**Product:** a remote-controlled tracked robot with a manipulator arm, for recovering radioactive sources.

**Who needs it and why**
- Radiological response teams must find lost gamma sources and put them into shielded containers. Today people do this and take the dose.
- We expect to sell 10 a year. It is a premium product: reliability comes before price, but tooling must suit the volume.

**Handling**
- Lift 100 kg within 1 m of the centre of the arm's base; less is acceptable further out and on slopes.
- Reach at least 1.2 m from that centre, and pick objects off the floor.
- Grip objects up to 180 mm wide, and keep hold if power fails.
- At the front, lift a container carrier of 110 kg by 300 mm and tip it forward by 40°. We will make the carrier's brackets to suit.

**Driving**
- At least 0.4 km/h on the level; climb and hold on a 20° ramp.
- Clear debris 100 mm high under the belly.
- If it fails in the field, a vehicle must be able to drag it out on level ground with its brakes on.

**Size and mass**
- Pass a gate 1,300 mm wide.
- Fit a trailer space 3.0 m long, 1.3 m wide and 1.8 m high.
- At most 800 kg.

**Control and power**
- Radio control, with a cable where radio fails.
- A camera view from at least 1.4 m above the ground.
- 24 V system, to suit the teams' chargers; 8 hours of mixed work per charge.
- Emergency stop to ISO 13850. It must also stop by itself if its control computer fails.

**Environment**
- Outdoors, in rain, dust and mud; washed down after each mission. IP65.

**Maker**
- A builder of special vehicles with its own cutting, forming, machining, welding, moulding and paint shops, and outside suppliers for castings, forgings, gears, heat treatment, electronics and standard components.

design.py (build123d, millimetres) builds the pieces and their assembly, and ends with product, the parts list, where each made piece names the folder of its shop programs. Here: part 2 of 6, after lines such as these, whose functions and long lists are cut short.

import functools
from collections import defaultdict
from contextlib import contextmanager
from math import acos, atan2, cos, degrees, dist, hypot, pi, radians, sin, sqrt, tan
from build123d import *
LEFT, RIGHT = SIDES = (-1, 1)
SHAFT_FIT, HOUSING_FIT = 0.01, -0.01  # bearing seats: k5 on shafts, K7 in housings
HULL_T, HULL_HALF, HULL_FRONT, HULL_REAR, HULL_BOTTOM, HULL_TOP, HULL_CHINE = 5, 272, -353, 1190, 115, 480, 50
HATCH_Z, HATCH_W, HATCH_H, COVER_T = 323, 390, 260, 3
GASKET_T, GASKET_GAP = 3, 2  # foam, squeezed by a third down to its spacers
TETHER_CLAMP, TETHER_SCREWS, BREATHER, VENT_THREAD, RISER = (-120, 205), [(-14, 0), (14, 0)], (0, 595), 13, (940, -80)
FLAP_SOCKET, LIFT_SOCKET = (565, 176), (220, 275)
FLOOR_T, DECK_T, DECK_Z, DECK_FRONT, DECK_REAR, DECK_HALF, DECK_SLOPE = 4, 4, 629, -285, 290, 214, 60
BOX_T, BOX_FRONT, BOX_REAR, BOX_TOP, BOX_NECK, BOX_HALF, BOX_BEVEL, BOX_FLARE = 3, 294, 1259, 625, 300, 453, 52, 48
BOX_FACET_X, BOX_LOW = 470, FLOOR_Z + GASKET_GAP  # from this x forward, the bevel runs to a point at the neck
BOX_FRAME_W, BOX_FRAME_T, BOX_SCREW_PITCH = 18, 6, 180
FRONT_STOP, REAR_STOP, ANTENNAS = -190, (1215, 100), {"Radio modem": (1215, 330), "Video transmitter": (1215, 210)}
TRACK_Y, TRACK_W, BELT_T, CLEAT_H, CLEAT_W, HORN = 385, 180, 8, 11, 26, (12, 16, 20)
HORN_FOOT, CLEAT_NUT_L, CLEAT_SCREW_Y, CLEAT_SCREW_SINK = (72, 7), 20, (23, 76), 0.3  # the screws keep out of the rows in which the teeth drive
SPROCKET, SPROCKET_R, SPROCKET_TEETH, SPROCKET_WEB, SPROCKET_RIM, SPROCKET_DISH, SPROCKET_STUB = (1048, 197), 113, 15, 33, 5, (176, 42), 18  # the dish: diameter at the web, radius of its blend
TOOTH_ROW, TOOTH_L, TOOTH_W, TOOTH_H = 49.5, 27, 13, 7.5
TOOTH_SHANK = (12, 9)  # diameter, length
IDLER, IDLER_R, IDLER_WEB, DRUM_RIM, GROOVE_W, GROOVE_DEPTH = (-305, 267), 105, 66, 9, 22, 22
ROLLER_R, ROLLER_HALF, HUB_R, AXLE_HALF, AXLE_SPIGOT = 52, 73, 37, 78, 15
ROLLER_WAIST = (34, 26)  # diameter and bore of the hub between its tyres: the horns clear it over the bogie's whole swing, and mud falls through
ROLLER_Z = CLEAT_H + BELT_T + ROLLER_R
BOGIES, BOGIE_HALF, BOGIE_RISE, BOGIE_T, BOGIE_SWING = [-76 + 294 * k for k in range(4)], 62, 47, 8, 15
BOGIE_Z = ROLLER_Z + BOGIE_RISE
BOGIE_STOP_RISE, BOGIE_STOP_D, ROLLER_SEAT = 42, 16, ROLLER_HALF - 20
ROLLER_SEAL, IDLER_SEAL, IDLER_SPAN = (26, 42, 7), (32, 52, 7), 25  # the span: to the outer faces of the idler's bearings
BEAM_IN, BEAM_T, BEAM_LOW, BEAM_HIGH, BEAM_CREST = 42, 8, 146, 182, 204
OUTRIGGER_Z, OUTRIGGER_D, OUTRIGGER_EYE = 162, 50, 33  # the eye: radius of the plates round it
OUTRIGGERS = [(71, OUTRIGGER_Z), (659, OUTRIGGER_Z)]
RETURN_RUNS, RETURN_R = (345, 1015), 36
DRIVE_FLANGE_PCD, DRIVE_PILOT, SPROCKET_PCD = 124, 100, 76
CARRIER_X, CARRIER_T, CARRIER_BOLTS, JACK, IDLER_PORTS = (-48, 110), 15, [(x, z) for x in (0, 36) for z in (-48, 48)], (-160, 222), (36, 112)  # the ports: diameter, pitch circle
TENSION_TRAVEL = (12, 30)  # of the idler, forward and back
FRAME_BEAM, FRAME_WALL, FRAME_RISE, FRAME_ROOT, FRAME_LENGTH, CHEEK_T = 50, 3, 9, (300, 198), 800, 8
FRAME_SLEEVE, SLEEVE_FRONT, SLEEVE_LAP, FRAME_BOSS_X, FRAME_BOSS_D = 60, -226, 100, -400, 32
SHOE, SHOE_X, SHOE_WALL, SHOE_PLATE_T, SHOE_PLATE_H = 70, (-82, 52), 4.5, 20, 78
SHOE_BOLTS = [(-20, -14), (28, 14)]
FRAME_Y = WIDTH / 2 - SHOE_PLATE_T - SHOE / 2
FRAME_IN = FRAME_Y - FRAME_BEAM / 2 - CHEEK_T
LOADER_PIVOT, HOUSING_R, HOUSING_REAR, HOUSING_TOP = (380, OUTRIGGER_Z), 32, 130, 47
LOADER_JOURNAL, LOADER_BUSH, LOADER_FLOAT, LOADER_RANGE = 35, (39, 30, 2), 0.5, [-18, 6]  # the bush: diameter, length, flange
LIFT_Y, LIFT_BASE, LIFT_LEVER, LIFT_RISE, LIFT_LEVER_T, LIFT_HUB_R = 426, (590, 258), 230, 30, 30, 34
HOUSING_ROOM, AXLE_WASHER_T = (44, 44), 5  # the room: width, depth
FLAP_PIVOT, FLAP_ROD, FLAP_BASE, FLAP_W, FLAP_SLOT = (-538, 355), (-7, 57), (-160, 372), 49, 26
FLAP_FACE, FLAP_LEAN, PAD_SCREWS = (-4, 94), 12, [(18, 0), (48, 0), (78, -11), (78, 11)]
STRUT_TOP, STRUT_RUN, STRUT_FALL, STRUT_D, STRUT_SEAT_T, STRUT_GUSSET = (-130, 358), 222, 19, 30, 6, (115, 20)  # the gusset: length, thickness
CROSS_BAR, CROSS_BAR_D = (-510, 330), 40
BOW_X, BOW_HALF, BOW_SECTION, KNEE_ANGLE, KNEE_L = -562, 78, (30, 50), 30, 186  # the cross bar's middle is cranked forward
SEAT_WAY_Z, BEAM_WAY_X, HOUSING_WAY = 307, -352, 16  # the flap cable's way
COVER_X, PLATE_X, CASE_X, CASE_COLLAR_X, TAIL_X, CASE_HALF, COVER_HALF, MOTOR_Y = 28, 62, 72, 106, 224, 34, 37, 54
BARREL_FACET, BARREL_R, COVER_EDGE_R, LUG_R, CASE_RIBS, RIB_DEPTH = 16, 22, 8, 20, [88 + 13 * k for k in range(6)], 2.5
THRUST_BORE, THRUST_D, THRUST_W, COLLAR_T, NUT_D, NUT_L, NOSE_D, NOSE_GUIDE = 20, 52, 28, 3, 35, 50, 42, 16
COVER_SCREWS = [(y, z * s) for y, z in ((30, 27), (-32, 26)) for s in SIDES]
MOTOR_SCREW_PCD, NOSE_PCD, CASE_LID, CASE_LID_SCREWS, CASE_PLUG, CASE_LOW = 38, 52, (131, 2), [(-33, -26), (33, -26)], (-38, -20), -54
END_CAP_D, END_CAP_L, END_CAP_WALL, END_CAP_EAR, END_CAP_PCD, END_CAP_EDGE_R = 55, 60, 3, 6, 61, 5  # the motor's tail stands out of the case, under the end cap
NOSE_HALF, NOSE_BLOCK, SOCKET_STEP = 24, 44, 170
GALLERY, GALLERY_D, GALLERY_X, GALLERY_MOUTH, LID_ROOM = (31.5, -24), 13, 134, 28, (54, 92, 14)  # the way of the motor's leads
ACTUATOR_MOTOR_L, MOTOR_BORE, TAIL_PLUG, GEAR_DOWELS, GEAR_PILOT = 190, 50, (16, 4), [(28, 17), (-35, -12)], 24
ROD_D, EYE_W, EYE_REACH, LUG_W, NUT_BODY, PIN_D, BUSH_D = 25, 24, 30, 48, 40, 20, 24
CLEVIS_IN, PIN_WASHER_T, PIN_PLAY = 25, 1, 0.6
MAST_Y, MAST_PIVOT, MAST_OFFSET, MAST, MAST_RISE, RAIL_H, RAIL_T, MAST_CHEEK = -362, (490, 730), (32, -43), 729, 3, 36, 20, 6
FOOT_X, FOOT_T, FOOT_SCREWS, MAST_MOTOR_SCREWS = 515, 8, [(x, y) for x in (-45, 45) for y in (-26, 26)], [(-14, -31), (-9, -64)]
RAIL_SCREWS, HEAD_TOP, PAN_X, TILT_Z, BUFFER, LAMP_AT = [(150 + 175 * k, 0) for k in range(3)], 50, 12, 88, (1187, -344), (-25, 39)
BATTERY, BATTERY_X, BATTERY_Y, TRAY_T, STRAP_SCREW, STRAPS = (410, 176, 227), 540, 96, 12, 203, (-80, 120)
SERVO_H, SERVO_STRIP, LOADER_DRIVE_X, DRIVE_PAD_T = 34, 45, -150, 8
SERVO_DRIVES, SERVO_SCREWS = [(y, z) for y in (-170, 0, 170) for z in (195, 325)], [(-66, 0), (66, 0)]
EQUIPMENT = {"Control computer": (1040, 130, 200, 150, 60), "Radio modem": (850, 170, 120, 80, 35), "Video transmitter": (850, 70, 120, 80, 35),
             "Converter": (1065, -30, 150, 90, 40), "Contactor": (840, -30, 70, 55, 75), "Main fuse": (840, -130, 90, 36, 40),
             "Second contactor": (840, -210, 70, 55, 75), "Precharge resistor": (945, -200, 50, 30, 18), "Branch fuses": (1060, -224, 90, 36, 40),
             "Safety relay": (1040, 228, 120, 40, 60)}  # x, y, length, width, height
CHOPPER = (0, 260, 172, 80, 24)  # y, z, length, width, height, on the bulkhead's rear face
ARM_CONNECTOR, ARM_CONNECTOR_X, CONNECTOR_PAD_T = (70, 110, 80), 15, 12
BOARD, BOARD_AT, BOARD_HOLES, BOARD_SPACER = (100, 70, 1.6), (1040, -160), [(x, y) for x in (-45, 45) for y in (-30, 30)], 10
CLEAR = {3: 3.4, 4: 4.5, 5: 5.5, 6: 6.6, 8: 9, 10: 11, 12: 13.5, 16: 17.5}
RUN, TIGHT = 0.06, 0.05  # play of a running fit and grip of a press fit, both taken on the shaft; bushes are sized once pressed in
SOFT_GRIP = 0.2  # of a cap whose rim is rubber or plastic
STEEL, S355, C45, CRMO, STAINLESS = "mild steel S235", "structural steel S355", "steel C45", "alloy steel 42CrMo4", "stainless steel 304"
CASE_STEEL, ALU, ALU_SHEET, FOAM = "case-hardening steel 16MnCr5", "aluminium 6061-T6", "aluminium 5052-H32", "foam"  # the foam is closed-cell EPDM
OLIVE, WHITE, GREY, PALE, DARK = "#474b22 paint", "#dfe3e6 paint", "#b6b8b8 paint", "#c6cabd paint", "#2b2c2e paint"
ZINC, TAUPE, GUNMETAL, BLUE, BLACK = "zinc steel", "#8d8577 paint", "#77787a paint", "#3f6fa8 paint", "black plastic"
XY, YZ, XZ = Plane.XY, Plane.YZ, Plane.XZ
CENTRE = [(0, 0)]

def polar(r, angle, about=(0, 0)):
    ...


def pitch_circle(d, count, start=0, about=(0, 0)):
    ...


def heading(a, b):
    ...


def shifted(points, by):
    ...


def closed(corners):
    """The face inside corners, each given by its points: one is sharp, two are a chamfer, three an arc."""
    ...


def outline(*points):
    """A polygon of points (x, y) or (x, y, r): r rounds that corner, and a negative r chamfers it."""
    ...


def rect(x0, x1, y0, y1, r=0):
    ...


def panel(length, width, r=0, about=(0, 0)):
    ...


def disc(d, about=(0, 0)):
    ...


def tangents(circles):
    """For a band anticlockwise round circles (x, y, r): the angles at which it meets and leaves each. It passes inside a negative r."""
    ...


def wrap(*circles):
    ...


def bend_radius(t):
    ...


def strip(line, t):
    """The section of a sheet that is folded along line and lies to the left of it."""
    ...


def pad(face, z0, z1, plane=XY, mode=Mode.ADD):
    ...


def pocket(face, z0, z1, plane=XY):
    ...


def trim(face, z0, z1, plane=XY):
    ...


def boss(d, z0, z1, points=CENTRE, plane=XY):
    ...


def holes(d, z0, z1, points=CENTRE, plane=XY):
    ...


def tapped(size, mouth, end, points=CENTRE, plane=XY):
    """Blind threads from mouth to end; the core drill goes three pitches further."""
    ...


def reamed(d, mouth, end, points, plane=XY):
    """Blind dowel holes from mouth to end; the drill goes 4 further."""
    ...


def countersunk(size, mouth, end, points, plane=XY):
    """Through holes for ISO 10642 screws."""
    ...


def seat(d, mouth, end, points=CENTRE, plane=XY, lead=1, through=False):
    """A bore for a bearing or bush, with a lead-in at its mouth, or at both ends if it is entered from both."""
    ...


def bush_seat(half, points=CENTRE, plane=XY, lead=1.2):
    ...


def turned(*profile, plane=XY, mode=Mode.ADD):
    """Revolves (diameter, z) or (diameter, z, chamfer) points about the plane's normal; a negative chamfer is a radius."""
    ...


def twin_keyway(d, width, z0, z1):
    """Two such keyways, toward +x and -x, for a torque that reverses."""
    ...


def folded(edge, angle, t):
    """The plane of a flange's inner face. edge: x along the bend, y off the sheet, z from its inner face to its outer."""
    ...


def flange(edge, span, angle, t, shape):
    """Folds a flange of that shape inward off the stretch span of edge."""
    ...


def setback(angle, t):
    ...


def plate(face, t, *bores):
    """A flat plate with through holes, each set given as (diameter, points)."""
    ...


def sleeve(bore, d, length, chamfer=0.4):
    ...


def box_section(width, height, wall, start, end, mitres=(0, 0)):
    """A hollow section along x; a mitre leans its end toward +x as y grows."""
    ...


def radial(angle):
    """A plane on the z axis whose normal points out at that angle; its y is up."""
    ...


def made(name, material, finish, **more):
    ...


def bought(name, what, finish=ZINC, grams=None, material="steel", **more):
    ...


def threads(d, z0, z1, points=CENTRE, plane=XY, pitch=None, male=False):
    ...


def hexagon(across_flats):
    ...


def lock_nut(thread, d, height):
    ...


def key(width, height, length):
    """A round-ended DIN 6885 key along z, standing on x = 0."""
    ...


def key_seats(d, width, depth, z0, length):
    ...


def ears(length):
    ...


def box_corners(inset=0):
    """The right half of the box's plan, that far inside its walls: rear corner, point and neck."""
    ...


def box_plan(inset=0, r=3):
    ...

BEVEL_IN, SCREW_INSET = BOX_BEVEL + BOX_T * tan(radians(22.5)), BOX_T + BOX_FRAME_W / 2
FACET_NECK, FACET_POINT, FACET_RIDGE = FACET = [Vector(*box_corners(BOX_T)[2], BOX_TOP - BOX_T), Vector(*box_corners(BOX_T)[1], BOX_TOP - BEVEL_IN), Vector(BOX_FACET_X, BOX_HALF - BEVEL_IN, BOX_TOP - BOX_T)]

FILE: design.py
BOX_SCREWS = ([(BOX_REAR - 40 - k * BOX_SCREW_PITCH, side * (BOX_HALF - SCREW_INSET)) for side in SIDES for k in range(5)] + [(BOX_REAR - SCREW_INSET, (k - 1.5) * BOX_SCREW_PITCH) for k in range(4)]
              + [(x, side * y) for side in SIDES for x, y in [polar(45, 90 - BOX_FLARE, box_corners(SCREW_INSET)[2])]])  # from below, through the overhang


def facet_face(side):
    """The inside of the right facet, or the outside of the left."""
    neck, point, ridge = (Vector(corner.X, side * corner.Y, corner.Z) for corner in FACET)
    return Plane(neck, ridge - neck, (ridge - neck).cross(point - neck)).offset(-BOX_T * (side == LEFT))


@made("Box shell", STEEL, OLIVE)
def make_box_shell():
    """With front, facets, back and frame it is welded up tight into a hood, which lifts off the floor as one."""
    back = setback(45, BOX_T)
    half, bevel, wall = BOX_HALF - BOX_BEVEL - back, BOX_BEVEL * sqrt(2) - 2 * back, BOX_TOP - BOX_BEVEL - back - BOX_LOW
    neck, point = FACET_NECK.Y - 0.1, FACET_POINT.X + 0.7
    edge = Plane((0, half, BOX_TOP - BOX_T), (1, 0, 0), (0, 0, 1))
    with BuildPart() as p:
        pad(outline((BOX_FRONT, 0), (BOX_REAR, 0), (BOX_REAR, half), (BOX_FACET_X, half), (FACET_NECK.X, neck), (BOX_FRONT, neck)), BOX_TOP - BOX_T, BOX_TOP)
        flange(edge, (BOX_FACET_X, BOX_REAR), 45, BOX_T, outline((BOX_FACET_X, 0), (BOX_REAR, 0), (BOX_REAR, bevel), (point, bevel)))
        flange(Plane(folded(edge, 45, BOX_T).location * Pos(0, bevel)), (point, BOX_REAR), 45, BOX_T, rect(point, BOX_REAR, 0, wall))
        mirror(about=XZ)
        holes(CLEAR[6], BOX_TOP - BOX_T, BOX_TOP, shifted(FOOT_SCREWS, (FOOT_X, MAST_Y)) + [BUFFER])
        holes(22.5, BOX_TOP - BOX_T, BOX_TOP, [REAR_STOP])
        holes(16.2, BOX_TOP - BOX_T, BOX_TOP, list(ANTENNAS.values()))
    return p.part


@made("Box facet", STEEL, OLIVE)
def make_box_facet():
    return plate(outline(*[(*tuple(facet_face(RIGHT).to_local_coords(corner))[:2], 0.6) for corner in FACET]), BOX_T)


def box_rim(inset, t, d):
    with BuildPart() as p:
        pad(box_plan(inset, 5), 0, t)
        pocket(box_plan(BOX_T + BOX_FRAME_W, 10), 0, t)
        holes(d, 0, t, BOX_SCREWS)
    return p.part


@made("Box frame", STEEL, OLIVE)
def make_box_frame():
    return box_rim(BOX_T, BOX_FRAME_T, 5)


@made("Mast pad", STEEL, OLIVE)
def make_mast_pad():
    return plate(rect(-52, 110, -33, 33, 7), FOOT_T, (6, FOOT_SCREWS))


@made("Box front", STEEL, OLIVE)
def make_box_front():
    back, top = setback(BOX_FLARE, BOX_T), BOX_TOP - BOX_T
    end = dist(*box_corners(BOX_T)[1:]) - bend_radius(BOX_T) * tan(radians(BOX_FLARE / 2))
    edge = Plane((BOX_FRONT + BOX_T, BOX_NECK - back, 0), (0, 0, 1), (-1, 0, 0))
    with BuildPart() as p:
        pad(rect(0, BOX_NECK - back, BOX_LOW, top), BOX_FRONT, BOX_FRONT + BOX_T, YZ)
        flange(edge, (BOX_LOW, top), BOX_FLARE, BOX_T, outline((top, 0), (BOX_LOW, 0), (BOX_LOW, end), (FACET_POINT.Z - 0.1, end), (top - 0.8, 1)))
        mirror(about=XZ)
    return p.part


@made("Box back", STEEL, OLIVE)
def make_box_back():
    half, top, bevel = BOX_HALF - BOX_T - 0.3, BOX_TOP - BOX_T, BOX_BEVEL - 1.5
    return plate(outline((-half, BOX_LOW), (half, BOX_LOW), (half, top - bevel, 5), (half - bevel, top, 5), (bevel - half, top, 5), (-half, top - bevel, 5)), BOX_T, (12.2, [BREATHER]))


@bought("Breather", "membrane vent M12 x 1.5, IP67", BLACK, 3, "PA6", threads=threads(12, 0, -VENT_THREAD, pitch=1.5, male=True))
def make_breather():
    with BuildPart() as p:
        turned((0, -VENT_THREAD), (12, -VENT_THREAD, 0.8), (12, 0), (17, 0), (17, 6, 1.5), (0, 6))
    return p.part


bought("Battery vent", "bulkhead vent M12 x 1.5 with flame arrester and two hose nipples, IP67", BLACK, 5, "PA6", threads=threads(12, 0, -VENT_THREAD, pitch=1.5, male=True))(make_breather)


@bought("Antenna", "sprung stub antenna, 160 long, on a sealed M16 bulkhead socket, 50 ohm, IP67", "black rubber", 110, "brass", threads=threads(16, 0, -14, pitch=1.5, male=True))
def make_antenna():
    with BuildPart() as p:
        turned((0, -14), (16, -14, 0.8), (16, 0), (30, 0), (30, 14, 2), (18, 24), (18, 50), (12, 60), (10, 160, 3), (0, 160))
    return p.part


@made("Box floor", STEEL, OLIVE)
def make_box_floor():
    with BuildPart() as p:
        pad(box_plan(), 0, FLOOR_T)
        holes(CLEAR[5], 0, FLOOR_T, BOX_SCREWS)
        pocket(rect(320, 770, -240, 240, 30), 0, FLOOR_T)
        holes(40, 0, FLOOR_T, [RISER])
        holes(4, 0, FLOOR_T, [ear for x, y, length, *_ in EQUIPMENT.values() for ear in shifted(ears(length), (x, y))])
        holes(3, 0, FLOOR_T, shifted(BOARD_HOLES, BOARD_AT))
    return p.part


@made("Box gasket", FOAM, "black rubber")
def make_box_gasket():
    return box_rim(BOX_T - 0.5, GASKET_T, 8.2)


@bought("Mast buffer", "rubber buffer 45 x 35 with M6 stud", "black rubber", 60, "rubber", threads=threads(6, 0, -10, male=True))
def make_mast_buffer():
    with BuildPart() as p:
        turned((0, -10), (6, -10, 0.5), (6, 0), (46, 0), (44, 14), (36, 27), (20, 35), (0, 36))
    return p.part


# ---------------------------------------------------------------- electrics
STRAP_SCREWS = [(-STRAP_SCREW, 0), (STRAP_SCREW, 0)]
CONNECTOR_SCREWS = [(0, side * (ARM_CONNECTOR[1] / 2 + 10)) for side in SIDES]
POLES, POLE_TOP, TERMINAL_FUSE_H = [(-170, -55), (-170, 55)], BATTERY[2] + 12, 20


@made("Battery tray", STEEL, OLIVE)
def make_battery_tray():
    with BuildPart() as p:
        pad(panel(BATTERY[0] + 30, 2 * STRAP_SCREW + 30, 10), 0, TRAY_T)
        for side in SIDES:
            pocket(panel(BATTERY[0] + 1, BATTERY[1] + 1, 6, (0, side * BATTERY_Y)), 0, TRAY_T)
            holes(8, 0, TRAY_T, [(x, side * STRAP_SCREW) for x in STRAPS])
    return p.part


@bought("Battery", "sealed AGM lead-acid battery 12 V 130 Ah with central degassing port", "#3a3d42 plastic", 38000, "lead", threads=threads(8, POLE_TOP, POLE_TOP - 12, POLES))
def make_battery():
    length, width, height = BATTERY
    with BuildPart() as p:
        pad(panel(length, width, 8), 0, height)
        boss(18, height, POLE_TOP, POLES)
        holes(8, height, POLE_TOP, POLES)
    return p.part


@bought("Terminal fuse", "battery terminal fuse 200 A, 58 V, with M8 stud", "#c0281e plastic", 60, "copper", threads=threads(8, 0, -10, male=True))
def make_terminal_fuse():
    with BuildPart() as p:
        turned((0, -10), (8, -10, 0.6), (8, 0), (28, 0, 1), (28, TERMINAL_FUSE_H, 2), (0, TERMINAL_FUSE_H))
    return p.part


@bought("Tether clamp", "rubber-lined cable cleat for 11 mm", BLACK, 25, "PA6")
def make_tether_clamp():
    with BuildPart() as p:
        pad(panel(44, 24, 4), 0, 24)
        holes(11, -12, 12, [(0, 13)], XZ)
        holes(CLEAR[5], 0, 24, TETHER_SCREWS)
    return p.part


@made("Battery strap", STEEL, ZINC)
def make_battery_strap():
    """It lies across both batteries, so that its screws stand under the opening in the box's floor."""
    half, top, foot = BATTERY_Y + BATTERY[1] / 2 + 2, BATTERY[2], STRAP_SCREW + 12
    with BuildPart() as p:
        pad(strip([(-foot, TRAY_T), (-half - 2, TRAY_T), (-half - 2, top), (half + 2, top), (half + 2, TRAY_T), (foot, TRAY_T)], 1.5), -20, 20, XZ)
        holes(CLEAR[8], TRAY_T, TRAY_T + 1.5, STRAP_SCREWS)
    return p.part


@bought("Servo drive", "two-channel brushless servo drive 24 V, 2 x 40 A (60 A peak), CAN, two safe-torque-off inputs, brake outputs with a supply terminal of their own", "black anodised aluminium", 550, "aluminium")
def make_servo_drive():
    with BuildPart() as p:
        pad(panel(144, 110, 4), 0, 4)
        pad(panel(116, 110, 2), 4, 26)
        pad([panel(5, 64, 0, (x, 0)) for x in range(-54, 55, 12)], 26, SERVO_H)
        pad([panel(108, 16, 2, (0, side * SERVO_STRIP)) for side in SIDES], 26, SERVO_H)  # terminal strips
        holes(CLEAR[4], 0, 4, SERVO_SCREWS)
    return p.part


@made("Drive pad", STEEL, OLIVE)
def make_drive_pad():
    return plate(panel(150, 80, 6), DRIVE_PAD_T, (4, SERVO_SCREWS))


@made("Connector pad", STEEL, OLIVE)
def make_connector_pad():
    return plate(panel(ARM_CONNECTOR[0], ARM_CONNECTOR[1] + 44, 6), CONNECTOR_PAD_T, (6, CONNECTOR_SCREWS))


@bought("Arm connector", "keyed heavy-duty connector with locking lever, base and mated hood, 15 poles of 40 A and 42 signal poles", GREY, 700, "aluminium")
def make_arm_connector():
    length, width, height = ARM_CONNECTOR
    with BuildPart() as p:
        pad(panel(length, width + 36, 6), 0, 5)
        pad(panel(length, width, 6), 5, height - 24)
        pad(panel(length - 4, width - 4, 6), height - 24, height)
        holes(CLEAR[6], 0, 5, CONNECTOR_SCREWS)
    return p.part


def equipment(length, width, height):
    """A cased unit on a foot plate with two ears."""
    with BuildPart() as p:
        pad(panel(length + 28, width, 4), 0, 3)
        pad(panel(length, width, 4), 3, height)
        pad(panel(length * 0.6, 14, 2, (0, 10 - width / 2)), height, height + 8)
        holes(CLEAR[4], 0, 3, ears(length))
    return p.part


for unit, what, grams in (("Control computer", "fanless control computer 12 V 25 W, with CAN, Ethernet, 5 V inputs and outputs and a tilt sensor", 1900), ("Radio modem", "radio modem 12 V 10 W", 400),
                          ("Video transmitter", "video transmitter 12 V 8 W", 400), ("Converter", "DC/DC converter 24 V to 12 V, 150 W", 650),
                          *((name, "DC contactor 200 A with mirror contact, coil 12 V 0.5 A", 450) for name in ("Contactor", "Second contactor")), ("Precharge resistor", "aluminium-housed resistor 10 ohm 50 W", 60),
                          ("Main fuse", "fuse box: 150 A for the drives, 10 A for the logic, 40 A for the charger, 7.5 A for the brakes, 2 A for the pan-tilt unit", 150),
                          ("Safety relay", "two-channel emergency stop relay 12 V 2.4 W, PL e, with cross-short monitoring, feedback loop, monitored reset and six force-guided contacts of 8 A", 420),
                          ("Branch fuses", "blade fuse box 12 V, six ways of 1 to 5 A", 120)):
    bought(unit, what, GUNMETAL, grams, "aluminium")(functools.partial(equipment, *EQUIPMENT[unit][2:]))
bought("Brake chopper", "brake chopper for a 24 V bus, on at 30 V, with its dump resistor of 300 W", GUNMETAL, 600, "aluminium")(functools.partial(equipment, *CHOPPER[2:]))


@made("Watchdog board", "FR4", "green plastic")
def make_watchdog_board():
    return plate(panel(*BOARD[:2], 3), BOARD[2], (3.2, BOARD_HOLES))


@bought("Board spacer", "hexagon spacer M3 x 10, male-female", "brass", 2, "brass", threads=threads(3, 0, -4, male=True) + threads(3, BOARD_SPACER, 2))
def make_board_spacer():
    with BuildPart() as p:
        pad(hexagon(5.5), 0, BOARD_SPACER)
        boss(3, -4, 0)
        holes(3, 2, BOARD_SPACER)
    return p.part


def panel_switch(knob):
    with BuildPart() as p:
        turned((0, -40), (22, -40, 1), (22, 0), (30, 0), (30, 6), (20, 6), (20, 14), (knob, 14), (knob, 26, 4), (0, 26))
    return p.part


bought("Stop button", "emergency stop button 22 mm, IP67, 2 NC contacts 6 A", "#c0281e plastic", 70, "PA6", threads=threads(22, 0, -20, pitch=1, male=True))(lambda: panel_switch(40))
bought("Isolator", "battery isolator switch 22 mm, IP67, 200 A", BLACK, 160, "PA6", threads=threads(22, 0, -20, pitch=1, male=True))(lambda: panel_switch(32))
bought("Switch nut", "panel nut M22 x 1", BLACK, 4, "PA6", threads=threads(22, 0, 6, pitch=1))(lambda: plate(hexagon(28), 6, (22, CENTRE)))


# ---------------------------------------------------------------- tracks
def belt_wheels(lift):
    return [(x, z, r + lift) for x, z, r in ((BOGIES[0] - BOGIE_HALF, ROLLER_Z, ROLLER_R), (BOGIES[-1] + BOGIE_HALF, ROLLER_Z, ROLLER_R), (*SPROCKET, SPROCKET_R), (*IDLER, IDLER_R))]


def belt_runs():
    """The belt's middle line: for each wheel, the angles at which it meets and leaves it, the arc on it and the straight after it."""
    wheels = belt_wheels(BELT_T / 2)
    angles = tangents(wheels)
    return [(w, a, b, radians(b - a) * w[2], dist(polar(w[2], b, w), polar(n[2], b, n))) for w, (a, b), n in zip(wheels, angles, wheels[1:] + wheels[:1])]


BELT_LENGTH = sum(arc + straight for *_, arc, straight in belt_runs())
CLEATS = round(BELT_LENGTH / (2 * pi * (SPROCKET_R + BELT_T / 2) / SPROCKET_TEETH))
CLEAT_PITCH, WINDOW = BELT_LENGTH / CLEATS, (TOOTH_W + 4, TOOTH_L + 3)
BELT_FALL = (belt_runs()[2][2] + 90) % 360 - 180  # slope of the upper run
RETURN_ROLLERS = [polar(run, BELT_FALL, polar(IDLER_R - RETURN_R, BELT_FALL + 90, IDLER)) for run in RETURN_RUNS]


def on_belt(s, lift=0):
    """The point lift outside the middle line, s along it, and the angle of the outward normal there."""
    s %= BELT_LENGTH
    for wheel, a, b, arc, straight in belt_runs():
        if s <= arc + straight:
            angle = a + degrees(min(s, arc) / wheel[2])
            return polar(max(s - arc, 0), b + 90, polar(wheel[2] + lift, angle, wheel)), angle
        s -= arc + straight


def belt_openings():
    """Each opening as (middle along the belt, length, middle across, width): a slot for each horn, and two windows between cleats."""
    return [opening for k in range(CLEATS) for opening in ((k * CLEAT_PITCH, HORN[0] + 0.6, 0, HORN[1] + 0.6), *(((k + 0.5) * CLEAT_PITCH, WINDOW[0], side * TOOTH_ROW, WINDOW[1]) for side in SIDES))]


@made("Track belt", "rubber NR", "#3b3a36 plastic")
def make_track_belt():
    """Endless, with a hot-vulcanised finger splice."""
    with BuildPart() as p:
        pad(wrap(*belt_wheels(BELT_T)), -TRACK_W / 2, TRACK_W / 2)
        pocket(wrap(*belt_wheels(0)), -TRACK_W / 2, TRACK_W / 2)
        add([Solid.extrude(Pos(0, 0, z - width / 2) * outline(*[on_belt(s + end * length / 2, lift * BELT_T)[0] for end, lift in ((-1, -1), (-1, 1), (1, 1), (1, -1))]), (0, 0, width))
             for s, length, z, width in belt_openings()], mode=Mode.SUBTRACT)
        add([Solid.make_cylinder(CLEAR[6] / 2, 2 * BELT_T, Plane((*point, z), z_dir=(*polar(1, angle), 0))) for k in range(CLEATS) for point, angle in [on_belt(k * CLEAT_PITCH, -BELT_T)] for _, z in CLEAT_SCREWS], mode=Mode.SUBTRACT)
    return p.part


@made("Cleat", "rubber NR", "#c2953a plastic")
def make_cleat():
    """Hard rubber, moulded over the foot of its guide horn and a nut near each end. Four screws clamp the belt to these: at the track's peak pull on one cleat each takes 1.6 kN."""
    lean = 3
    with BuildPart() as p:
        pad(outline((-CLEAT_W / 2, 0), (CLEAT_W / 2, 0), (CLEAT_W / 2 - lean, CLEAT_H, 6), (lean - CLEAT_W / 2, CLEAT_H, 6)), -TRACK_W / 2, TRACK_W / 2, XZ)
        trim(outline((-TRACK_W / 2, 0), (TRACK_W / 2, 0), (TRACK_W / 2 - lean, CLEAT_H + 1), (lean - TRACK_W / 2, CLEAT_H + 1)), -CLEAT_W, CLEAT_W, YZ)
        pocket([panel(HORN[0], HORN_FOOT[0]), *[panel(HORN[0], CLEAT_NUT_L, 0, point) for point in CLEAT_NUTS]], 0, HORN_FOOT[1])
    return p.part


HORN_SCREWS, CLEAT_NUTS = ([(0, side * y) for side in SIDES] for y in CLEAT_SCREW_Y)
CLEAT_SCREWS = HORN_SCREWS + CLEAT_NUTS


@bought("Cleat nut", "plate nut M6, 20 x 12 x 7, zinc-plated steel", grams=12, threads=threads(6, 0, HORN_FOOT[1]))
def make_cleat_nut():
    return plate(panel(HORN[0], CLEAT_NUT_L), HORN_FOOT[1], (6, CENTRE))


@bought("Cleat screw", "flat-head belting screw M6 x 14, head 25, hexagon socket, class 8.8", grams=8, threads=threads(6, -5, -14, male=True))
def make_cleat_screw():
    """Its head draws into the belt's cover, under the face that the wheels run on."""
    with BuildPart() as p:
        turned((0, -14), (6, -14, 0.6), (6, -2.4), (25, -0.6), (25, 0), (0, 0))
        pocket(hexagon(4), -2.2, 0)
    return p.part


@made("Guide horn", S355, ZINC)
def make_guide_horn():
    """Its foot is the steel core of the cleat's middle."""
    t, width, height = HORN
    half = [(HORN_FOOT[0] / 2, HORN_FOOT[1]), (HORN_FOOT[0] / 2, 0), (width / 2, 0), (width / 2, -BELT_T - 4), (width / 4, -BELT_T - height, 2)]
    with BuildPart() as p:
        pad(outline(*half, *[(-y, *rest) for y, *rest in half[::-1]]), -t / 2, t / 2, YZ)
        holes(6, 0, HORN_FOOT[1], HORN_SCREWS)
    return p.part


def drum_rim(r):
    """One half of a wheel's tread, from its edge into the groove for the horns."""
    return [(2 * r, TRACK_W / 2, 1), (2 * r, GROOVE_W / 2), (2 * (r - GROOVE_DEPTH), GROOVE_W / 2)]


def symmetric(half):
    return [*half, *[(d, -z, *chamfer) for d, z, *chamfer in half[::-1]]]


TEETH = [radial(360 * k / SPROCKET_TEETH) for k in range(SPROCKET_TEETH)]
TOOTH_ROWS = [(0, side * TOOTH_ROW) for side in SIDES]


@made("Sprocket", ALU, "aluminium")
def make_sprocket():
    """Both faces are dished, so that mud runs out."""
    dish, blend = SPROCKET_DISH
    with BuildPart() as p:
        turned(*symmetric([(40, SPROCKET_WEB / 2, 1), (dish, SPROCKET_WEB / 2, -blend), (2 * (SPROCKET_R - SPROCKET_RIM), TRACK_W / 2), *drum_rim(SPROCKET_R)]))
        for tooth in TEETH:
            holes(TOOTH_SHANK[0], SPROCKET_R - TOOTH_SHANK[1] - 1, SPROCKET_R, TOOTH_ROWS, tooth)
        holes(CLEAR[10], -SPROCKET_WEB / 2, SPROCKET_WEB / 2, pitch_circle(SPROCKET_PCD, 6))
    return p.part


@made("Sprocket tooth", STAINLESS, "stainless steel")
def make_sprocket_tooth():
    """Its flat flanks bear on all plies of the belt, and it ends under the belt's outer face, clear of cleats and ground. A slotted punch sets it square as it is pressed in."""
    shank, length = TOOTH_SHANK[0] + TIGHT, TOOTH_SHANK[1]
    with BuildPart() as p:
        turned((0, -length), (shank, -length, 0.6), (shank, 0), (TOOTH_L, 0), (TOOTH_L, TOOTH_H, 1.5), (0, TOOTH_H))
        trim(panel(TOOTH_W, 2 * TOOTH_L), -length, TOOTH_H)
    return p.part


@made("Idler", ALU, "aluminium")
def make_idler():
    floor, bore, hollow = IDLER_SPAN - 15, 52 + HOUSING_FIT, 2 * (IDLER_R - DRUM_RIM)
    with BuildPart() as p:
        turned(*symmetric([(45, floor), (bore, floor), (bore, IDLER_WEB / 2, 0.6), (hollow, IDLER_WEB / 2), (hollow, TRACK_W / 2, 1), *drum_rim(IDLER_R)]))
        holes(IDLER_PORTS[0], -IDLER_WEB / 2, IDLER_WEB / 2, pitch_circle(IDLER_PORTS[1], 4, 45))  # a key reaches the carrier's screws through them
    return p.part


@made("Idler carrier", S355, OLIVE)
def make_idler_carrier():
    """It slides under four screws that go from outside into blind bosses, so the hull stays shut."""
    (front, low), *_, (rear, high) = CARRIER_BOLTS
    with BuildPart() as p:
        pad(rect(*CARRIER_X, -66, 66, 10), 0, CARRIER_T)
        holes(36.3, 0, CARRIER_T)
        pocket([wrap((front - TENSION_TRAVEL[1], z, CLEAR[12] / 2), (rear + TENSION_TRAVEL[0], z, CLEAR[12] / 2)) for z in (low, high)], 0, CARRIER_T)
    return p.part


@made("Idler axle", S355, ZINC)
def make_idler_axle():
    near, far = (TRACK_Y - HULL_HALF + side * IDLER_SPAN for side in SIDES)
    with BuildPart() as p:
        turned((0, 4), (36, 4, 1), (36, CARRIER_T), (46, CARRIER_T), (46, near - 24), (IDLER_SEAL[0], near - 10), (IDLER_SEAL[0], near, 1), (25 + SHAFT_FIT, near), (25 + SHAFT_FIT, far, 0.8), (0, far))
        tapped(10, far, far - 22)
    return p.part


bought("Idler seal", "radial lip seal 32 x 52 x 7 NBR, with dust lip", "black rubber", 16, "rubber NBR")(lambda: sleeve(*IDLER_SEAL))


@bought("Idler cap", "drawn steel hub cap 52 mm, rubber-coated rim", grams=30)
def make_idler_cap():
    d, rim = IDLER_SEAL[1], IDLER_WEB / 2 - IDLER_SPAN - 1
    with BuildPart() as p:
        turned((d - 2, -rim), (d + SOFT_GRIP, -rim, 0.4), (d + SOFT_GRIP, 0), (d + 4, 0), (d + 4, 1.5), (d, 1.5), (d - 6, 8), (0, 8), (0, 7), (d - 7, 7), (d - 2, 1))
    return p.part


@made("End washer", STEEL, ZINC)
def make_end_washer():
    return plate(disc(32), 4, (CLEAR[10], CENTRE))


# The final drive: z runs outward from the hull's outer face.
DRIVE_BEARINGS, DRIVE_SEAL, DRIVE_FLANGE = (-2, 50), 73, TRACK_Y - HULL_HALF - SPROCKET_WEB / 2
DRIVE_KEY, DRIVE_KEY_Z = (10, 8, 63), -82


@made("Drive housing", STEEL, OLIVE)
def make_drive_housing():
    inner, outer, end, bore = DRIVE_BEARINGS[0] + 20, DRIVE_BEARINGS[1], DRIVE_SEAL + 10, 75 + HOUSING_FIT
    with BuildPart() as p:
        turned((bore, -9, 1), (DRIVE_PILOT, -9, 1), (DRIVE_PILOT, 0), (148, 0, 0.5), (148, 12, 1), (96, 12), (96, end, 1), (bore, end, 1), (bore, outer), (67, outer), (67, inner), (bore, inner))
        holes(CLEAR[10], 0, 12, pitch_circle(DRIVE_FLANGE_PCD, 6))
    return p.part

@made("Drive shaft", CRMO, "blackened steel", threads=threads(40, -13, -4, pitch=1.5, male=True))
def make_drive_shaft():
    shoulder, face, tip = DRIVE_BEARINGS[1] + 20, DRIVE_FLANGE, TRACK_Y - HULL_HALF + TRACK_W / 2 - 2
    with BuildPart() as p:
        turned((0, -85), (35 + SHAFT_FIT, -85, 1), (35 + SHAFT_FIT, -14), (40, -14, 1), (40, -3), (37.5, -3), (37.5, 0), (45 + SHAFT_FIT, 0, 0.6), (45 + SHAFT_FIT, shoulder),
               (55, shoulder, 1), (55, face - 10), (100, face - 10, 0.5), (100, face, 0.5), (40 - 0.04, face), (40 - 0.04, face + SPROCKET_WEB + 8, 2),
               (SPROCKET_STUB, face + SPROCKET_WEB + 8), (SPROCKET_STUB, tip, 2), (0, tip))
        key_seats(35, DRIVE_KEY[0], 5, DRIVE_KEY_Z, DRIVE_KEY[2])
        holes(10, face - 10, face, pitch_circle(SPROCKET_PCD, 6))
    return p.part


bought("Drive key", "parallel key DIN 6885 A 10 x 8 x 63", grams=38)(lambda: key(*DRIVE_KEY))
bought("Drive lock nut", "slotted lock nut M40 x 1.5 with locking screw, which needs no tab washer", grams=85, threads=threads(40, 0, 9, pitch=1.5))(lambda: lock_nut(40, 58, 9))
bought("Drive seal", "radial lip seal 55 x 75 x 8 NBR", "black rubber", 30, "rubber NBR")(lambda: sleeve(55, 75, 8))
TRACK_MOTOR = "bevel-planetary gearbox 270:1 with twin-keyed hollow output, motor 24 V 500 W 3000 rpm, spring brake and multi-turn absolute encoder"


@bought("Track motor", TRACK_MOTOR, GUNMETAL, 17500, threads=threads(10, -HULL_T, -HULL_T - 20, pitch_circle(DRIVE_FLANGE_PCD, 6)))
def make_track_motor():
    with BuildPart() as p:
        turned((0, -140), (138, -140, 6), (138, -28), (146, -28), (146, -HULL_T), (DRIVE_PILOT + 0.1, -HULL_T), (DRIVE_PILOT + 0.1, -16), (0, -16))
        turned((0, 40), (96, 40), (96, 110), (108, 110), (108, 225), (98, 225), (98, 280, 4), (0, 280), plane=Plane((0, 0, -84), z_dir=(-1, 0, 0)))
        holes(52.2, -100, -16)
        holes(10, -HULL_T - 20, -HULL_T, pitch_circle(DRIVE_FLANGE_PCD, 6))
    return p.part


@bought("Track motor output", TRACK_MOTOR, grams=720)
def make_track_motor_output():
    with BuildPart() as p:
        turned((35, -99.9), (52, -99.9), (52, -17), (35, -17, 0.8))
        twin_keyway(35, DRIVE_KEY[0], -100, -17)
    return p.part


@made("Track beam", S355, OLIVE)
def make_track_beam():
    """It dips between the posts of the two return rollers, where the loader's lever and actuator swing."""
    eyes = sorted([(x, BOGIE_Z, 23) for x in BOGIES] + [(*point, OUTRIGGER_EYE) for point in OUTRIGGERS + [LOADER_PIVOT]])
    underside = [circle for eye in eyes for circle in ((eye[0] - 45, BEAM_LOW - 15, -15), eye, (eye[0] + 45, BEAM_LOW - 15, -15))][1:-1]
    front, rear = RETURN_ROLLERS
    top = [(BOGIES[-1] + 3, BEAM_HIGH - 20, 20), (rear[0] + 60, BEAM_CREST + 35, -30), (*rear, 16), (rear[0] - 60, BEAM_CREST + 35, -30), (LIFT_BASE[0] - COVER_X, BEAM_CREST - 20, 20),
           (LOADER_PIVOT[0] + 40, BEAM_HIGH + 40, -30), (*LOADER_PIVOT, OUTRIGGER_EYE), (LOADER_PIVOT[0] - 55, BEAM_HIGH + 30, -30),
           (front[0] + 80, BEAM_HIGH + 30, -30), (*front, 16), (front[0] - 50, BEAM_HIGH + 30, -30), (BOGIES[0] - 3, BEAM_HIGH - 20, 20)]
    with BuildPart() as p:
        pad(wrap(*underside, *top), 0, BEAM_T)
        holes(32.3, 0, BEAM_T, [(x, BOGIE_Z) for x in BOGIES])
        holes(BOGIE_STOP_D + 0.3, 0, BEAM_T, [(x, BOGIE_Z + BOGIE_STOP_RISE) for x in BOGIES])
        holes(OUTRIGGER_D + 0.3, 0, BEAM_T, OUTRIGGERS + [LOADER_PIVOT])
        holes(16, 0, BEAM_T, [FLAP_SOCKET])
        holes(CLEAR[8], 0, BEAM_T, RETURN_ROLLERS)
    return p.part


@made("Pivot tube", S355, OLIVE)
def make_pivot_tube():
    with BuildPart() as p:
        turned(*symmetric([(BUSH_D, AXLE_HALF - 4, 0.5), (32, AXLE_HALF - 4, 0.5)]))
    return p.part


@bought("Pivot bush", "flanged fibre-wound PTFE-lined bush 20 x 24 x 29, needs no grease", "bronze", 10, "PTFE")
def make_pivot_bush():
    with BuildPart() as p:
        turned((20, -25, 0.4), (BUSH_D + TIGHT, -25, 0.5), (BUSH_D + TIGHT, 0), (31, 0), (31, 3.8, 0.4), (20, 3.8, 0.4))
    return p.part


@made("Outrigger", S355, OLIVE, threads=threads(16, 0, 36))
def make_outrigger():
    end = LIFT_Y + CLEVIS_IN + CHEEK_T + 5 - HULL_HALF
    with BuildPart() as p:
        turned((16, 0), (OUTRIGGER_D, 0, 1), (OUTRIGGER_D, end, 1), (36, end, 1), (36, 36), (16, 36))
    return p.part


BOGIE_AXLES = [(side * BOGIE_HALF, -BOGIE_RISE) for side in SIDES]


@made("Bogie plate", S355, TAUPE)
def make_bogie_plate():
    return plate(wrap((*BOGIE_AXLES[0], 17), (0, -42, -14), (*BOGIE_AXLES[1], 17), (0, 0, 20)), BOGIE_T, (AXLE_SPIGOT, BOGIE_AXLES + CENTRE))


@made("Inner bogie plate", S355, TAUPE)
def make_inner_bogie_plate():
    """The ends of its curved slot meet the bogie stop just before a tyre would touch the beam."""
    r = BOGIE_STOP_D / 2 + 1
    swing = BOGIE_SWING - degrees(0.9 / BOGIE_STOP_RISE)
    rear, front = (polar(BOGIE_STOP_RISE, 90 + side * swing) for side in SIDES)
    with BuildPart() as p:
        pad(wrap((*BOGIE_AXLES[0], 17), (0, -42, -14), (*BOGIE_AXLES[1], 17), (47, 15, -20), (*rear, r + 9), (*front, r + 9), (-47, 15, -20)), 0, BOGIE_T)
        pocket(closed([[polar(r, 270 - swing + turn, rear) for turn in (0, 90, 180)], [polar(BOGIE_STOP_RISE + r, 90 + turn) for turn in (-swing, 0, swing)],
                       [polar(r, 90 + swing + turn, front) for turn in (0, 90, 180)], [polar(BOGIE_STOP_RISE - r, 90 + turn) for turn in (swing, 0, -swing)]]), 0, BOGIE_T)
        holes(AXLE_SPIGOT, 0, BOGIE_T, BOGIE_AXLES + CENTRE)
    return p.part


@made("Bogie stop", S355, OLIVE)
def make_bogie_stop():
    with BuildPart() as p:
        turned((0, -BEAM_IN - BEAM_T), (BOGIE_STOP_D, -BEAM_IN - BEAM_T, 1), (BOGIE_STOP_D, AXLE_HALF + BOGIE_T + 2, 1), (0, AXLE_HALF + BOGIE_T + 2))
    return p.part


def axle(middle):
    """A shouldered axle that stands between the two plates of a bogie."""
    end, spigot = AXLE_HALF + BOGIE_T - 0.5, AXLE_SPIGOT - RUN
    with BuildPart() as p:
        turned(*symmetric([(0, end), (spigot, end, 0.5), (spigot, AXLE_HALF), *middle]))
        tapped(10, end, end - 22)
        tapped(10, -end, 22 - end)
    return p.part


@made("Roller axle", C45, ZINC)
def make_roller_axle():
    return axle([(20 + SHAFT_FIT, AXLE_HALF, 0.5), (20 + SHAFT_FIT, ROLLER_SEAT), (25, ROLLER_SEAT)])


@made("Roller spacer", STAINLESS, "stainless steel")
def make_roller_spacer():
    """It holds a bearing's inner ring against the axle's shoulder, and the seal's lip runs on it."""
    return sleeve(20.1, ROLLER_SEAL[0], AXLE_HALF - ROLLER_SEAT - 12)


bought("Roller seal", "radial lip seal 26 x 42 x 7 NBR, with dust lip", "#4a4540 plastic", 11, "rubber NBR")(lambda: sleeve(*ROLLER_SEAL))


@made("Bogie pin", C45, ZINC)
def make_bogie_pin():
    return axle([(20 - RUN, AXLE_HALF, 0.5)])


@made("Roller hub", ALU, "#cfc6a4 paint")
def make_roller_hub():
    with BuildPart() as p:
        turned(*symmetric([(ROLLER_WAIST[1], GROOVE_W / 2 + 8), (36, GROOVE_W / 2 + 8), (36, ROLLER_SEAT), (42 + HOUSING_FIT, ROLLER_SEAT), (42 + HOUSING_FIT, ROLLER_HALF, 0.6), (2 * HUB_R, ROLLER_HALF, 1),
                           (2 * HUB_R, GROOVE_W / 2), (ROLLER_WAIST[0], GROOVE_W / 2)]))
    return p.part


@made("Roller tyre", "rubber NR", "#47423f plastic")
def make_roller_tyre():
    """One each side of the horns' groove."""
    inner, edge = GROOVE_W / 2 + 1, ROLLER_HALF - 3
    with BuildPart() as p:
        turned((2 * HUB_R, inner), (2 * ROLLER_R, inner + 1, 2), (2 * ROLLER_R, edge - 1, 2), (2 * HUB_R, edge))
    return p.part


@made("Return roller", "acetal (POM)", BLACK)
def make_return_roller():
    with BuildPart() as p:
        turned(*symmetric([(16, BEAM_IN - 0.5, 0.5), (2 * RETURN_R, BEAM_IN - 0.5, 1), (2 * RETURN_R, GROOVE_W / 2), (2 * (RETURN_R - GROOVE_DEPTH), GROOVE_W / 2)]))
    return p.part


@made("Return pin", STAINLESS, "stainless steel")
def make_return_pin():
    with BuildPart() as p:
        turned(*symmetric([(0, BEAM_IN), (15.85, BEAM_IN, 0.5)]))
        tapped(8, BEAM_IN, BEAM_IN - 16)
        tapped(8, -BEAM_IN, 16 - BEAM_IN)
    return p.part


# ---------------------------------------------------------------- loader: a beam's x runs rearward from FRAME_ROOT, inside its shoe, y up, z across
def on_frame(along, across=0):
    return polar(across, 90 - FRAME_RISE, polar(along, -FRAME_RISE, FRAME_ROOT))


HOUSING_BORE = polar(dist(FRAME_ROOT, LOADER_PIVOT), heading(FRAME_ROOT, LOADER_PIVOT) + FRAME_RISE)
HOUSING_FACE = Plane(((SHOE_X[1] + HOUSING_REAR) / 2, HOUSING_TOP, 0), (1, 0, 0), (0, 1, 0))
HOUSING_SCREWS = [(x, y) for x in (-28, 28) for y in (-28, 28)]
LIFT_EYE = polar(LIFT_LEVER, 180 - LIFT_RISE, LOADER_PIVOT)
ROOT_IN, ROOT_OUT = FRAME_Y - SHOE / 2 - LIFT_LEVER_T, FRAME_Y + SHOE / 2  # the faces of lever and housing on the axle
AXLE_SHOULDER, AXLE_END = ROOT_IN - LOADER_BUSH[2] - LOADER_FLOAT, ROOT_OUT + LOADER_BUSH[2] + LOADER_FLOAT


@made("Loader axle", S355, OLIVE)
def make_loader_axle():
    """Welded through both track beams and bolted to the hull, it is the middle outrigger too."""
    shoulder, end, journal = AXLE_SHOULDER - HULL_HALF, AXLE_END - HULL_HALF, LOADER_JOURNAL - RUN
    with BuildPart() as p:
        turned((0, 0), (OUTRIGGER_D, 0, 1), (OUTRIGGER_D, shoulder, 1), (journal, shoulder), (journal, end, 1), (0, end))
        tapped(16, 0, 30)
        tapped(12, end, end - 24)
    return p.part


@bought("Loader bush", "flanged fibre-wound PTFE-lined bush 35 x 39 x 32, 140 MPa, needs no grease", "bronze", 18, "PTFE")
def make_loader_bush():
    d, length, flange_ = LOADER_BUSH
    with BuildPart() as p:
        turned((LOADER_JOURNAL, -length, 0.4), (d + TIGHT, -length, 0.5), (d + TIGHT, 0), (d + 8, 0), (d + 8, flange_, 0.4), (LOADER_JOURNAL, flange_, 0.8))
    return p.part


@made("Axle washer", STEEL, ZINC)
def make_axle_washer():
    return plate(disc(47), AXLE_WASHER_T, (CLEAR[12], CENTRE))


@made("Pivot housing", S355, GREY)
def make_pivot_housing():
    """The flap's lead parts in the room under its lid, so that the frame can be drawn out of the shoes."""
    front, half = SHOE_X[1], SHOE / 2
    with BuildPart() as p:
        pad(wrap((front, -half, 0), (*HOUSING_BORE, HOUSING_R), (HOUSING_REAR - 20, 0, 20), (HOUSING_REAR, HOUSING_TOP, 0), (front, HOUSING_TOP, 0)), -half, half)
        seat(LOADER_BUSH[0], -half, half, [HOUSING_BORE], through=True)
        pocket(panel(HOUSING_REAR - front - 2 * BEAM_T, HOUSING_ROOM[0], 8.5), -HOUSING_ROOM[1], 0, HOUSING_FACE)
        holes(16, front, HOUSING_REAR, [(HOUSING_WAY, 0)], YZ)
        tapped(5, 0, -12, HOUSING_SCREWS, HOUSING_FACE)
    return p.part


@made("Housing lid", ALU_SHEET, GREY)
def make_housing_lid():
    return plate(panel(HOUSING_REAR - SHOE_X[1], SHOE, 5), COVER_T, (CLEAR[5], HOUSING_SCREWS))


@made("Lift lever", S355, TAUPE)
def make_lift_lever():
    """Its z runs outward from the rod's plane. It is cranked past the actuator's nose, and its head hooks round the rod's eye as a fork. 15 kN leave 120 MPa in it."""
    eye, slot, tip = LIFT_LEVER, FLAP_SLOT / 2, LIFT_LEVER + 40
    inner, outer, root = -FLAP_W / 2, 2 * (CLEVIS_IN + CHEEK_T) - FLAP_W / 2, ROOT_IN - LIFT_Y
    crank = (eye - 120, eye - 40)
    with BuildPart() as p:
        pad(wrap((0, 0, LIFT_HUB_R), (eye + 16, 0, 21)), inner, root + LIFT_LEVER_T)
        trim(outline((-40, root), (crank[0], root, 40), (crank[1], slot, 40), (eye + 22, slot, 8.5), (eye + 22, -slot, 8.5), (eye - 21, -slot, 2), (eye - 21, inner, 2), (tip, inner), (tip, outer),
                     (crank[1], outer, 40), (crank[0], root + LIFT_LEVER_T, 40), (-40, root + LIFT_LEVER_T)), -40, 40, XZ)
        seat(LOADER_BUSH[0], root, root + LIFT_LEVER_T)
        holes(PIN_D, inner, outer, [(eye, 0)])
    return p.part


@made("Lift lug", S355, OLIVE)
def make_lift_lug():
    return plate(wrap((*OUTRIGGERS[1], OUTRIGGER_EYE + 3), (*LIFT_BASE, 21)), CHEEK_T, (OUTRIGGER_D + 0.3, OUTRIGGERS[1:]), (PIN_D, [LIFT_BASE]))


@made("Frame shoe", S355, TAUPE)
def make_frame_shoe():
    with BuildPart() as p:
        add(box_section(SHOE, SHOE, SHOE_WALL, *SHOE_X))
        holes(CLEAR[10], -SHOE, SHOE, SHOE_BOLTS, XZ)
    return p.part


@made("Shoe plate", S355, GREY)
def make_shoe_plate():
    """It ties the shoe to the housing, and is what rubs along a door's frame."""
    front, rear, half = SHOE_X[0], SHOE_X[1] + 8, SHOE_PLATE_H / 2
    return plate(outline((front, -half, 2), (rear, -half, -16), (rear, half, 8), (front, half, 2)), SHOE_PLATE_T)


@made("Frame sleeve", S355, OLIVE)
def make_frame_sleeve():
    with BuildPart() as p:
        add(box_section(FRAME_SLEEVE, FRAME_SLEEVE, SHOE_WALL, SLEEVE_FRONT, SHOE_X[1]))
        holes(CLEAR[10], -SHOE, SHOE, SHOE_BOLTS, XZ)
    return p.part


@made("Frame beam", S355, OLIVE)
def make_frame_beam():
    with BuildPart() as p:
        add(box_section(FRAME_BEAM, FRAME_BEAM, FRAME_WALL, -FRAME_LENGTH, SLEEVE_FRONT + SLEEVE_LAP))
        holes(FRAME_BOSS_D, -FRAME_BEAM / 2, FRAME_BEAM / 2, [(FRAME_BOSS_X, 0)])
        holes(16, -FRAME_BEAM / 2, 0, [(BEAM_WAY_X, 0)], XZ)
    return p.part


@made("Frame boss", S355, OLIVE)
def make_frame_boss():
    """A shackle's pin goes through it when the robot is lashed down."""
    return sleeve(CLEAR[16], FRAME_BOSS_D - 0.2, FRAME_BEAM + 2 * CHEEK_T, 1)


@made("Frame cheek", S355, OLIVE)
def make_frame_cheek():
    heel, crest = on_frame(-735, -19), on_frame(-735, 19)
    return plate(wrap((*FLAP_PIVOT, 22), (-522, 297, 6), (-490, 272, -26), (*heel, 2), (*crest, 2), (-490, 372, -22)), CHEEK_T, (PIN_D, [FLAP_PIVOT]))


@made("Frame post", S355, OLIVE)
def make_frame_post():
    return plate(wrap((*FLAP_BASE, 21), (-203, 318, -16), (*on_frame(-512, 14), 3), (*on_frame(-512, -17), 3), (*on_frame(-446, -17), 3), (STRUT_TOP[0] - 2, FLAP_BASE[1] + 8, 8)), CHEEK_T, (PIN_D, [FLAP_BASE]))


def beam_top(x, more=0):
    return FRAME_ROOT[1] + (FRAME_ROOT[0] - x) * tan(radians(FRAME_RISE)) + (FRAME_BEAM / 2 + more) / cos(radians(FRAME_RISE))


STRUT_FOOT = (STRUT_TOP[0] + STRUT_RUN, STRUT_TOP[1] - STRUT_RUN * tan(radians(STRUT_FALL)))


def strut_seat(width, low, top, *bores):
    return plate(outline((-width / 2, low), (width / 2, low), (width / 2, top, 8), (-width / 2, top, 8)), STRUT_SEAT_T, *bores)


@made("Strut seat", S355, OLIVE)
def make_strut_seat():
    return strut_seat(FRAME_BEAM, beam_top(STRUT_TOP[0] - STRUT_SEAT_T), STRUT_TOP[1] + 24, (16, [(0, SEAT_WAY_Z)]))


@made("Strut foot", S355, OLIVE)
def make_strut_foot():
    return strut_seat(STRUT_D + 8, beam_top(STRUT_FOOT[0], SHOE_WALL), STRUT_FOOT[1] + 19)


@made("Strut gusset", S355, OLIVE)
def make_strut_gusset():
    front = STRUT_FOOT[0] + STRUT_SEAT_T
    heel, toe = ((x, beam_top(x, SHOE_WALL)) for x in (front, front + STRUT_GUSSET[0]))
    return plate(outline(heel, toe, (toe[0], toe[1] + 4), (front, STRUT_FOOT[1] + 17)), STRUT_GUSSET[1])


@made("Frame strut", S355, GREY)
def make_frame_strut():
    length, mitre = STRUT_RUN / cos(radians(STRUT_FALL)), STRUT_D * tan(radians(STRUT_FALL))
    with BuildPart() as p:
        turned((STRUT_D - 6, -mitre), (STRUT_D, -mitre), (STRUT_D, length + mitre), (STRUT_D - 6, length + mitre))
        trim(outline((-STRUT_D, -mitre), (STRUT_D, mitre), (STRUT_D, length + mitre), (-STRUT_D, length - mitre)), -STRUT_D, STRUT_D, XZ)
    return p.part


CROSS_TUBE_L = FRAME_IN - BOW_HALF - (CROSS_BAR[0] - BOW_X) / tan(radians(KNEE_ANGLE)) - BOW_SECTION[0] / 2 / sin(radians(KNEE_ANGLE))


@made("Cross tube", S355, OLIVE)
def make_cross_tube():
    """Its mitre lies on the front of a knee."""
    cut = CROSS_BAR_D / tan(radians(KNEE_ANGLE))
    with BuildPart() as p:
        turned((CROSS_BAR_D - 2 * FRAME_WALL, 0), (CROSS_BAR_D, 0), (CROSS_BAR_D, CROSS_TUBE_L + cut), (CROSS_BAR_D - 2 * FRAME_WALL, CROSS_TUBE_L + cut))
        pocket(outline((-CROSS_BAR_D, CROSS_TUBE_L - cut), (CROSS_BAR_D, CROSS_TUBE_L + cut), (-CROSS_BAR_D, CROSS_TUBE_L + cut)), -CROSS_BAR_D, CROSS_BAR_D, XZ)
    return p.part


@made("Cross bow", S355, OLIVE)
def make_cross_bow():
    return box_section(*BOW_SECTION, FRAME_WALL, -BOW_HALF, BOW_HALF, (-KNEE_ANGLE / 2, KNEE_ANGLE / 2))


@made("Cross knee", S355, OLIVE)
def make_cross_knee():
    return box_section(*BOW_SECTION, FRAME_WALL, 0, KNEE_L, (-KNEE_ANGLE / 2, 0))


@made("Knee cap", S355, OLIVE)
def make_knee_cap():
    return plate(panel(BOW_SECTION[0] - 2, BOW_SECTION[1] - 2, 5), FRAME_WALL, (4, CENTRE))  # the hole vents the weld


FLAP_PAD_FACE = Plane((*FLAP_FACE, 0), (*polar(1, 90 - FLAP_LEAN), 0), (*polar(1, 180 - FLAP_LEAN), 0))


@made("Flap", ALU, GREY)
def make_flap():
    tip = polar(96, 90 - FLAP_LEAN, FLAP_FACE)
    with BuildPart() as p:
        pad(outline((-36, -14, 14), (22, -20, 14), (56, 62, 10), (tip[0] + 16, tip[1] - 3, 3), (*tip, 2), (*FLAP_FACE, 8.5), (-31, 68, 8), (-31, 36, 8.5), (-36, 28, 5)), -FLAP_W / 2, FLAP_W / 2)
        pocket(rect(-40, 82, -FLAP_SLOT / 2, FLAP_SLOT / 2, 8.5), -28, 60, YZ)
        bush_seat(FLAP_W / 2)
        holes(PIN_D, -FLAP_W / 2, FLAP_W / 2, [FLAP_ROD])
        tapped(5, 0, -10, PAD_SCREWS, FLAP_PAD_FACE)
    return p.part


@made("Flap pad", C45, "#7d8597 paint")
def make_flap_pad():
    with BuildPart() as p:
        pad(rect(6, 94, -23, 23), 0, 8)
        pocket([rect(x - 3.5, x + 3.5, -23, 23) for x in (33, 63)], 5.5, 8)
        holes(CLEAR[5], 0, 8, PAD_SCREWS)
    return p.part


# ---------------------------------------------------------------- linear actuator
MOTOR_SCREWS, NOSE_SCREWS = pitch_circle(MOTOR_SCREW_PCD, 3), pitch_circle(NOSE_PCD, 4, 45)
THRUST_X, NUT_BORE, GEAR_X = CASE_X + THRUST_W, NUT_D + 1, CASE_X - 26
END_CAP_SCREWS = [polar(END_CAP_PCD / 2, side * 45, (MOTOR_Y, 0)) for side in SIDES]


LEADS_ANGLE = heading((MOTOR_Y, 0), GALLERY)


def actuator_section(low, half, *radii):
    """Round the motor it is half an octagon with well rounded edges; radii: of its two lower corners."""
    top = MOTOR_Y + half - 4
    barrel = [(top - BARREL_FACET, half, BARREL_R), (top, half - BARREL_FACET, BARREL_R)]
    return outline((low, half, radii[-1]), *symmetric(barrel), (low, -half, radii[0]))


@made("Actuator case", ALU, GREY, threads=threads(20, SOCKET_STEP, SOCKET_STEP - 10, [CASE_PLUG], YZ, pitch=1.5))
def make_actuator_case():
    """The motor goes in bare from the gear end. Its leads run from the socket through the room under the lid and along the gallery, and are plugged into its tail under the end cap."""
    with BuildPart() as p:
        pad(actuator_section(CASE_LOW, CASE_HALF, 5, 22), CASE_X, SOCKET_STEP, YZ)
        pad(actuator_section(-NOSE_HALF, CASE_HALF, 14), SOCKET_STEP, TAIL_X, YZ)
        pad(actuator_section(MOTOR_Y, COVER_HALF, 0), CASE_X, CASE_COLLAR_X, YZ)
        pocket([panel(7, 2 * RIB_DEPTH, 0, (x, CASE_LOW)) for x in CASE_RIBS], -CASE_HALF, CASE_HALF)
        holes(MOTOR_BORE, CASE_X, TAIL_X, [(MOTOR_Y, 0)], YZ)
        holes(NUT_BORE, CASE_X, TAIL_X, plane=YZ)
        seat(THRUST_D, CASE_X, THRUST_X, plane=YZ, lead=0.6)
        seat(NOSE_D, TAIL_X, TAIL_X - 3.4, plane=YZ, lead=0.6)
        pocket(panel(*LID_ROOM[:2], 8.5, CASE_LID), -CASE_HALF, LID_ROOM[2] - CASE_HALF)
        holes(GALLERY_D, TAIL_X, GALLERY_X, [GALLERY], YZ)
        pocket(wrap((*GALLERY, 7), (*polar(20, LEADS_ANGLE, (MOTOR_Y, 0)), 10)), TAIL_X - GALLERY_MOUTH, TAIL_X, YZ)
        reamed(6, CASE_X, CASE_X + 8, GEAR_DOWELS, YZ)
        holes(20, SOCKET_STEP, SOCKET_STEP - 10, [CASE_PLUG], YZ)
        holes(18.5, SOCKET_STEP, SOCKET_STEP - 20, [CASE_PLUG], YZ)
        tapped(6, CASE_X, CASE_X + 15, COVER_SCREWS, YZ)
        tapped(5, TAIL_X, TAIL_X - 18, NOSE_SCREWS, YZ)
        tapped(3, TAIL_X, TAIL_X - 8, END_CAP_SCREWS, YZ)
        tapped(4, -CASE_HALF, 8 - CASE_HALF, shifted(CASE_LID_SCREWS, CASE_LID))
    return p.part


@made("Actuator lid", ALU, GREY)
def make_actuator_lid():
    with BuildPart() as p:
        pad(panel(76, 102, 4), 0, 3)
        pocket([panel(7, 84, 3.4, (x, 0)) for x in range(-22, 23, 11)], 1.8, 3)
        countersunk(4, 3, 0, [(x, -y) for x, y in CASE_LID_SCREWS])
    return p.part


@made("Actuator end cap", ALU, GREY)
def make_actuator_end_cap():
    """A round hood over the motor's brake, encoder and plug. It stands 3 off the motor's axis, on the side where the leads pass, and its flange shuts their gallery."""
    middle = [polar(3, LEADS_ANGLE, (MOTOR_Y, 0))]
    with BuildPart() as p:
        pad(actuator_section(NOSE_HALF + 0.2, CASE_HALF, 2), 0, END_CAP_EAR)
        boss(END_CAP_D, END_CAP_EAR, END_CAP_L, middle)
        fillet(p.faces().sort_by(Axis.Z)[-1].edges(), END_CAP_EDGE_R)
        holes(END_CAP_D - 5, 0, END_CAP_L - END_CAP_WALL, middle)
        holes(CLEAR[3], 0, END_CAP_EAR, END_CAP_SCREWS)
    return p.part
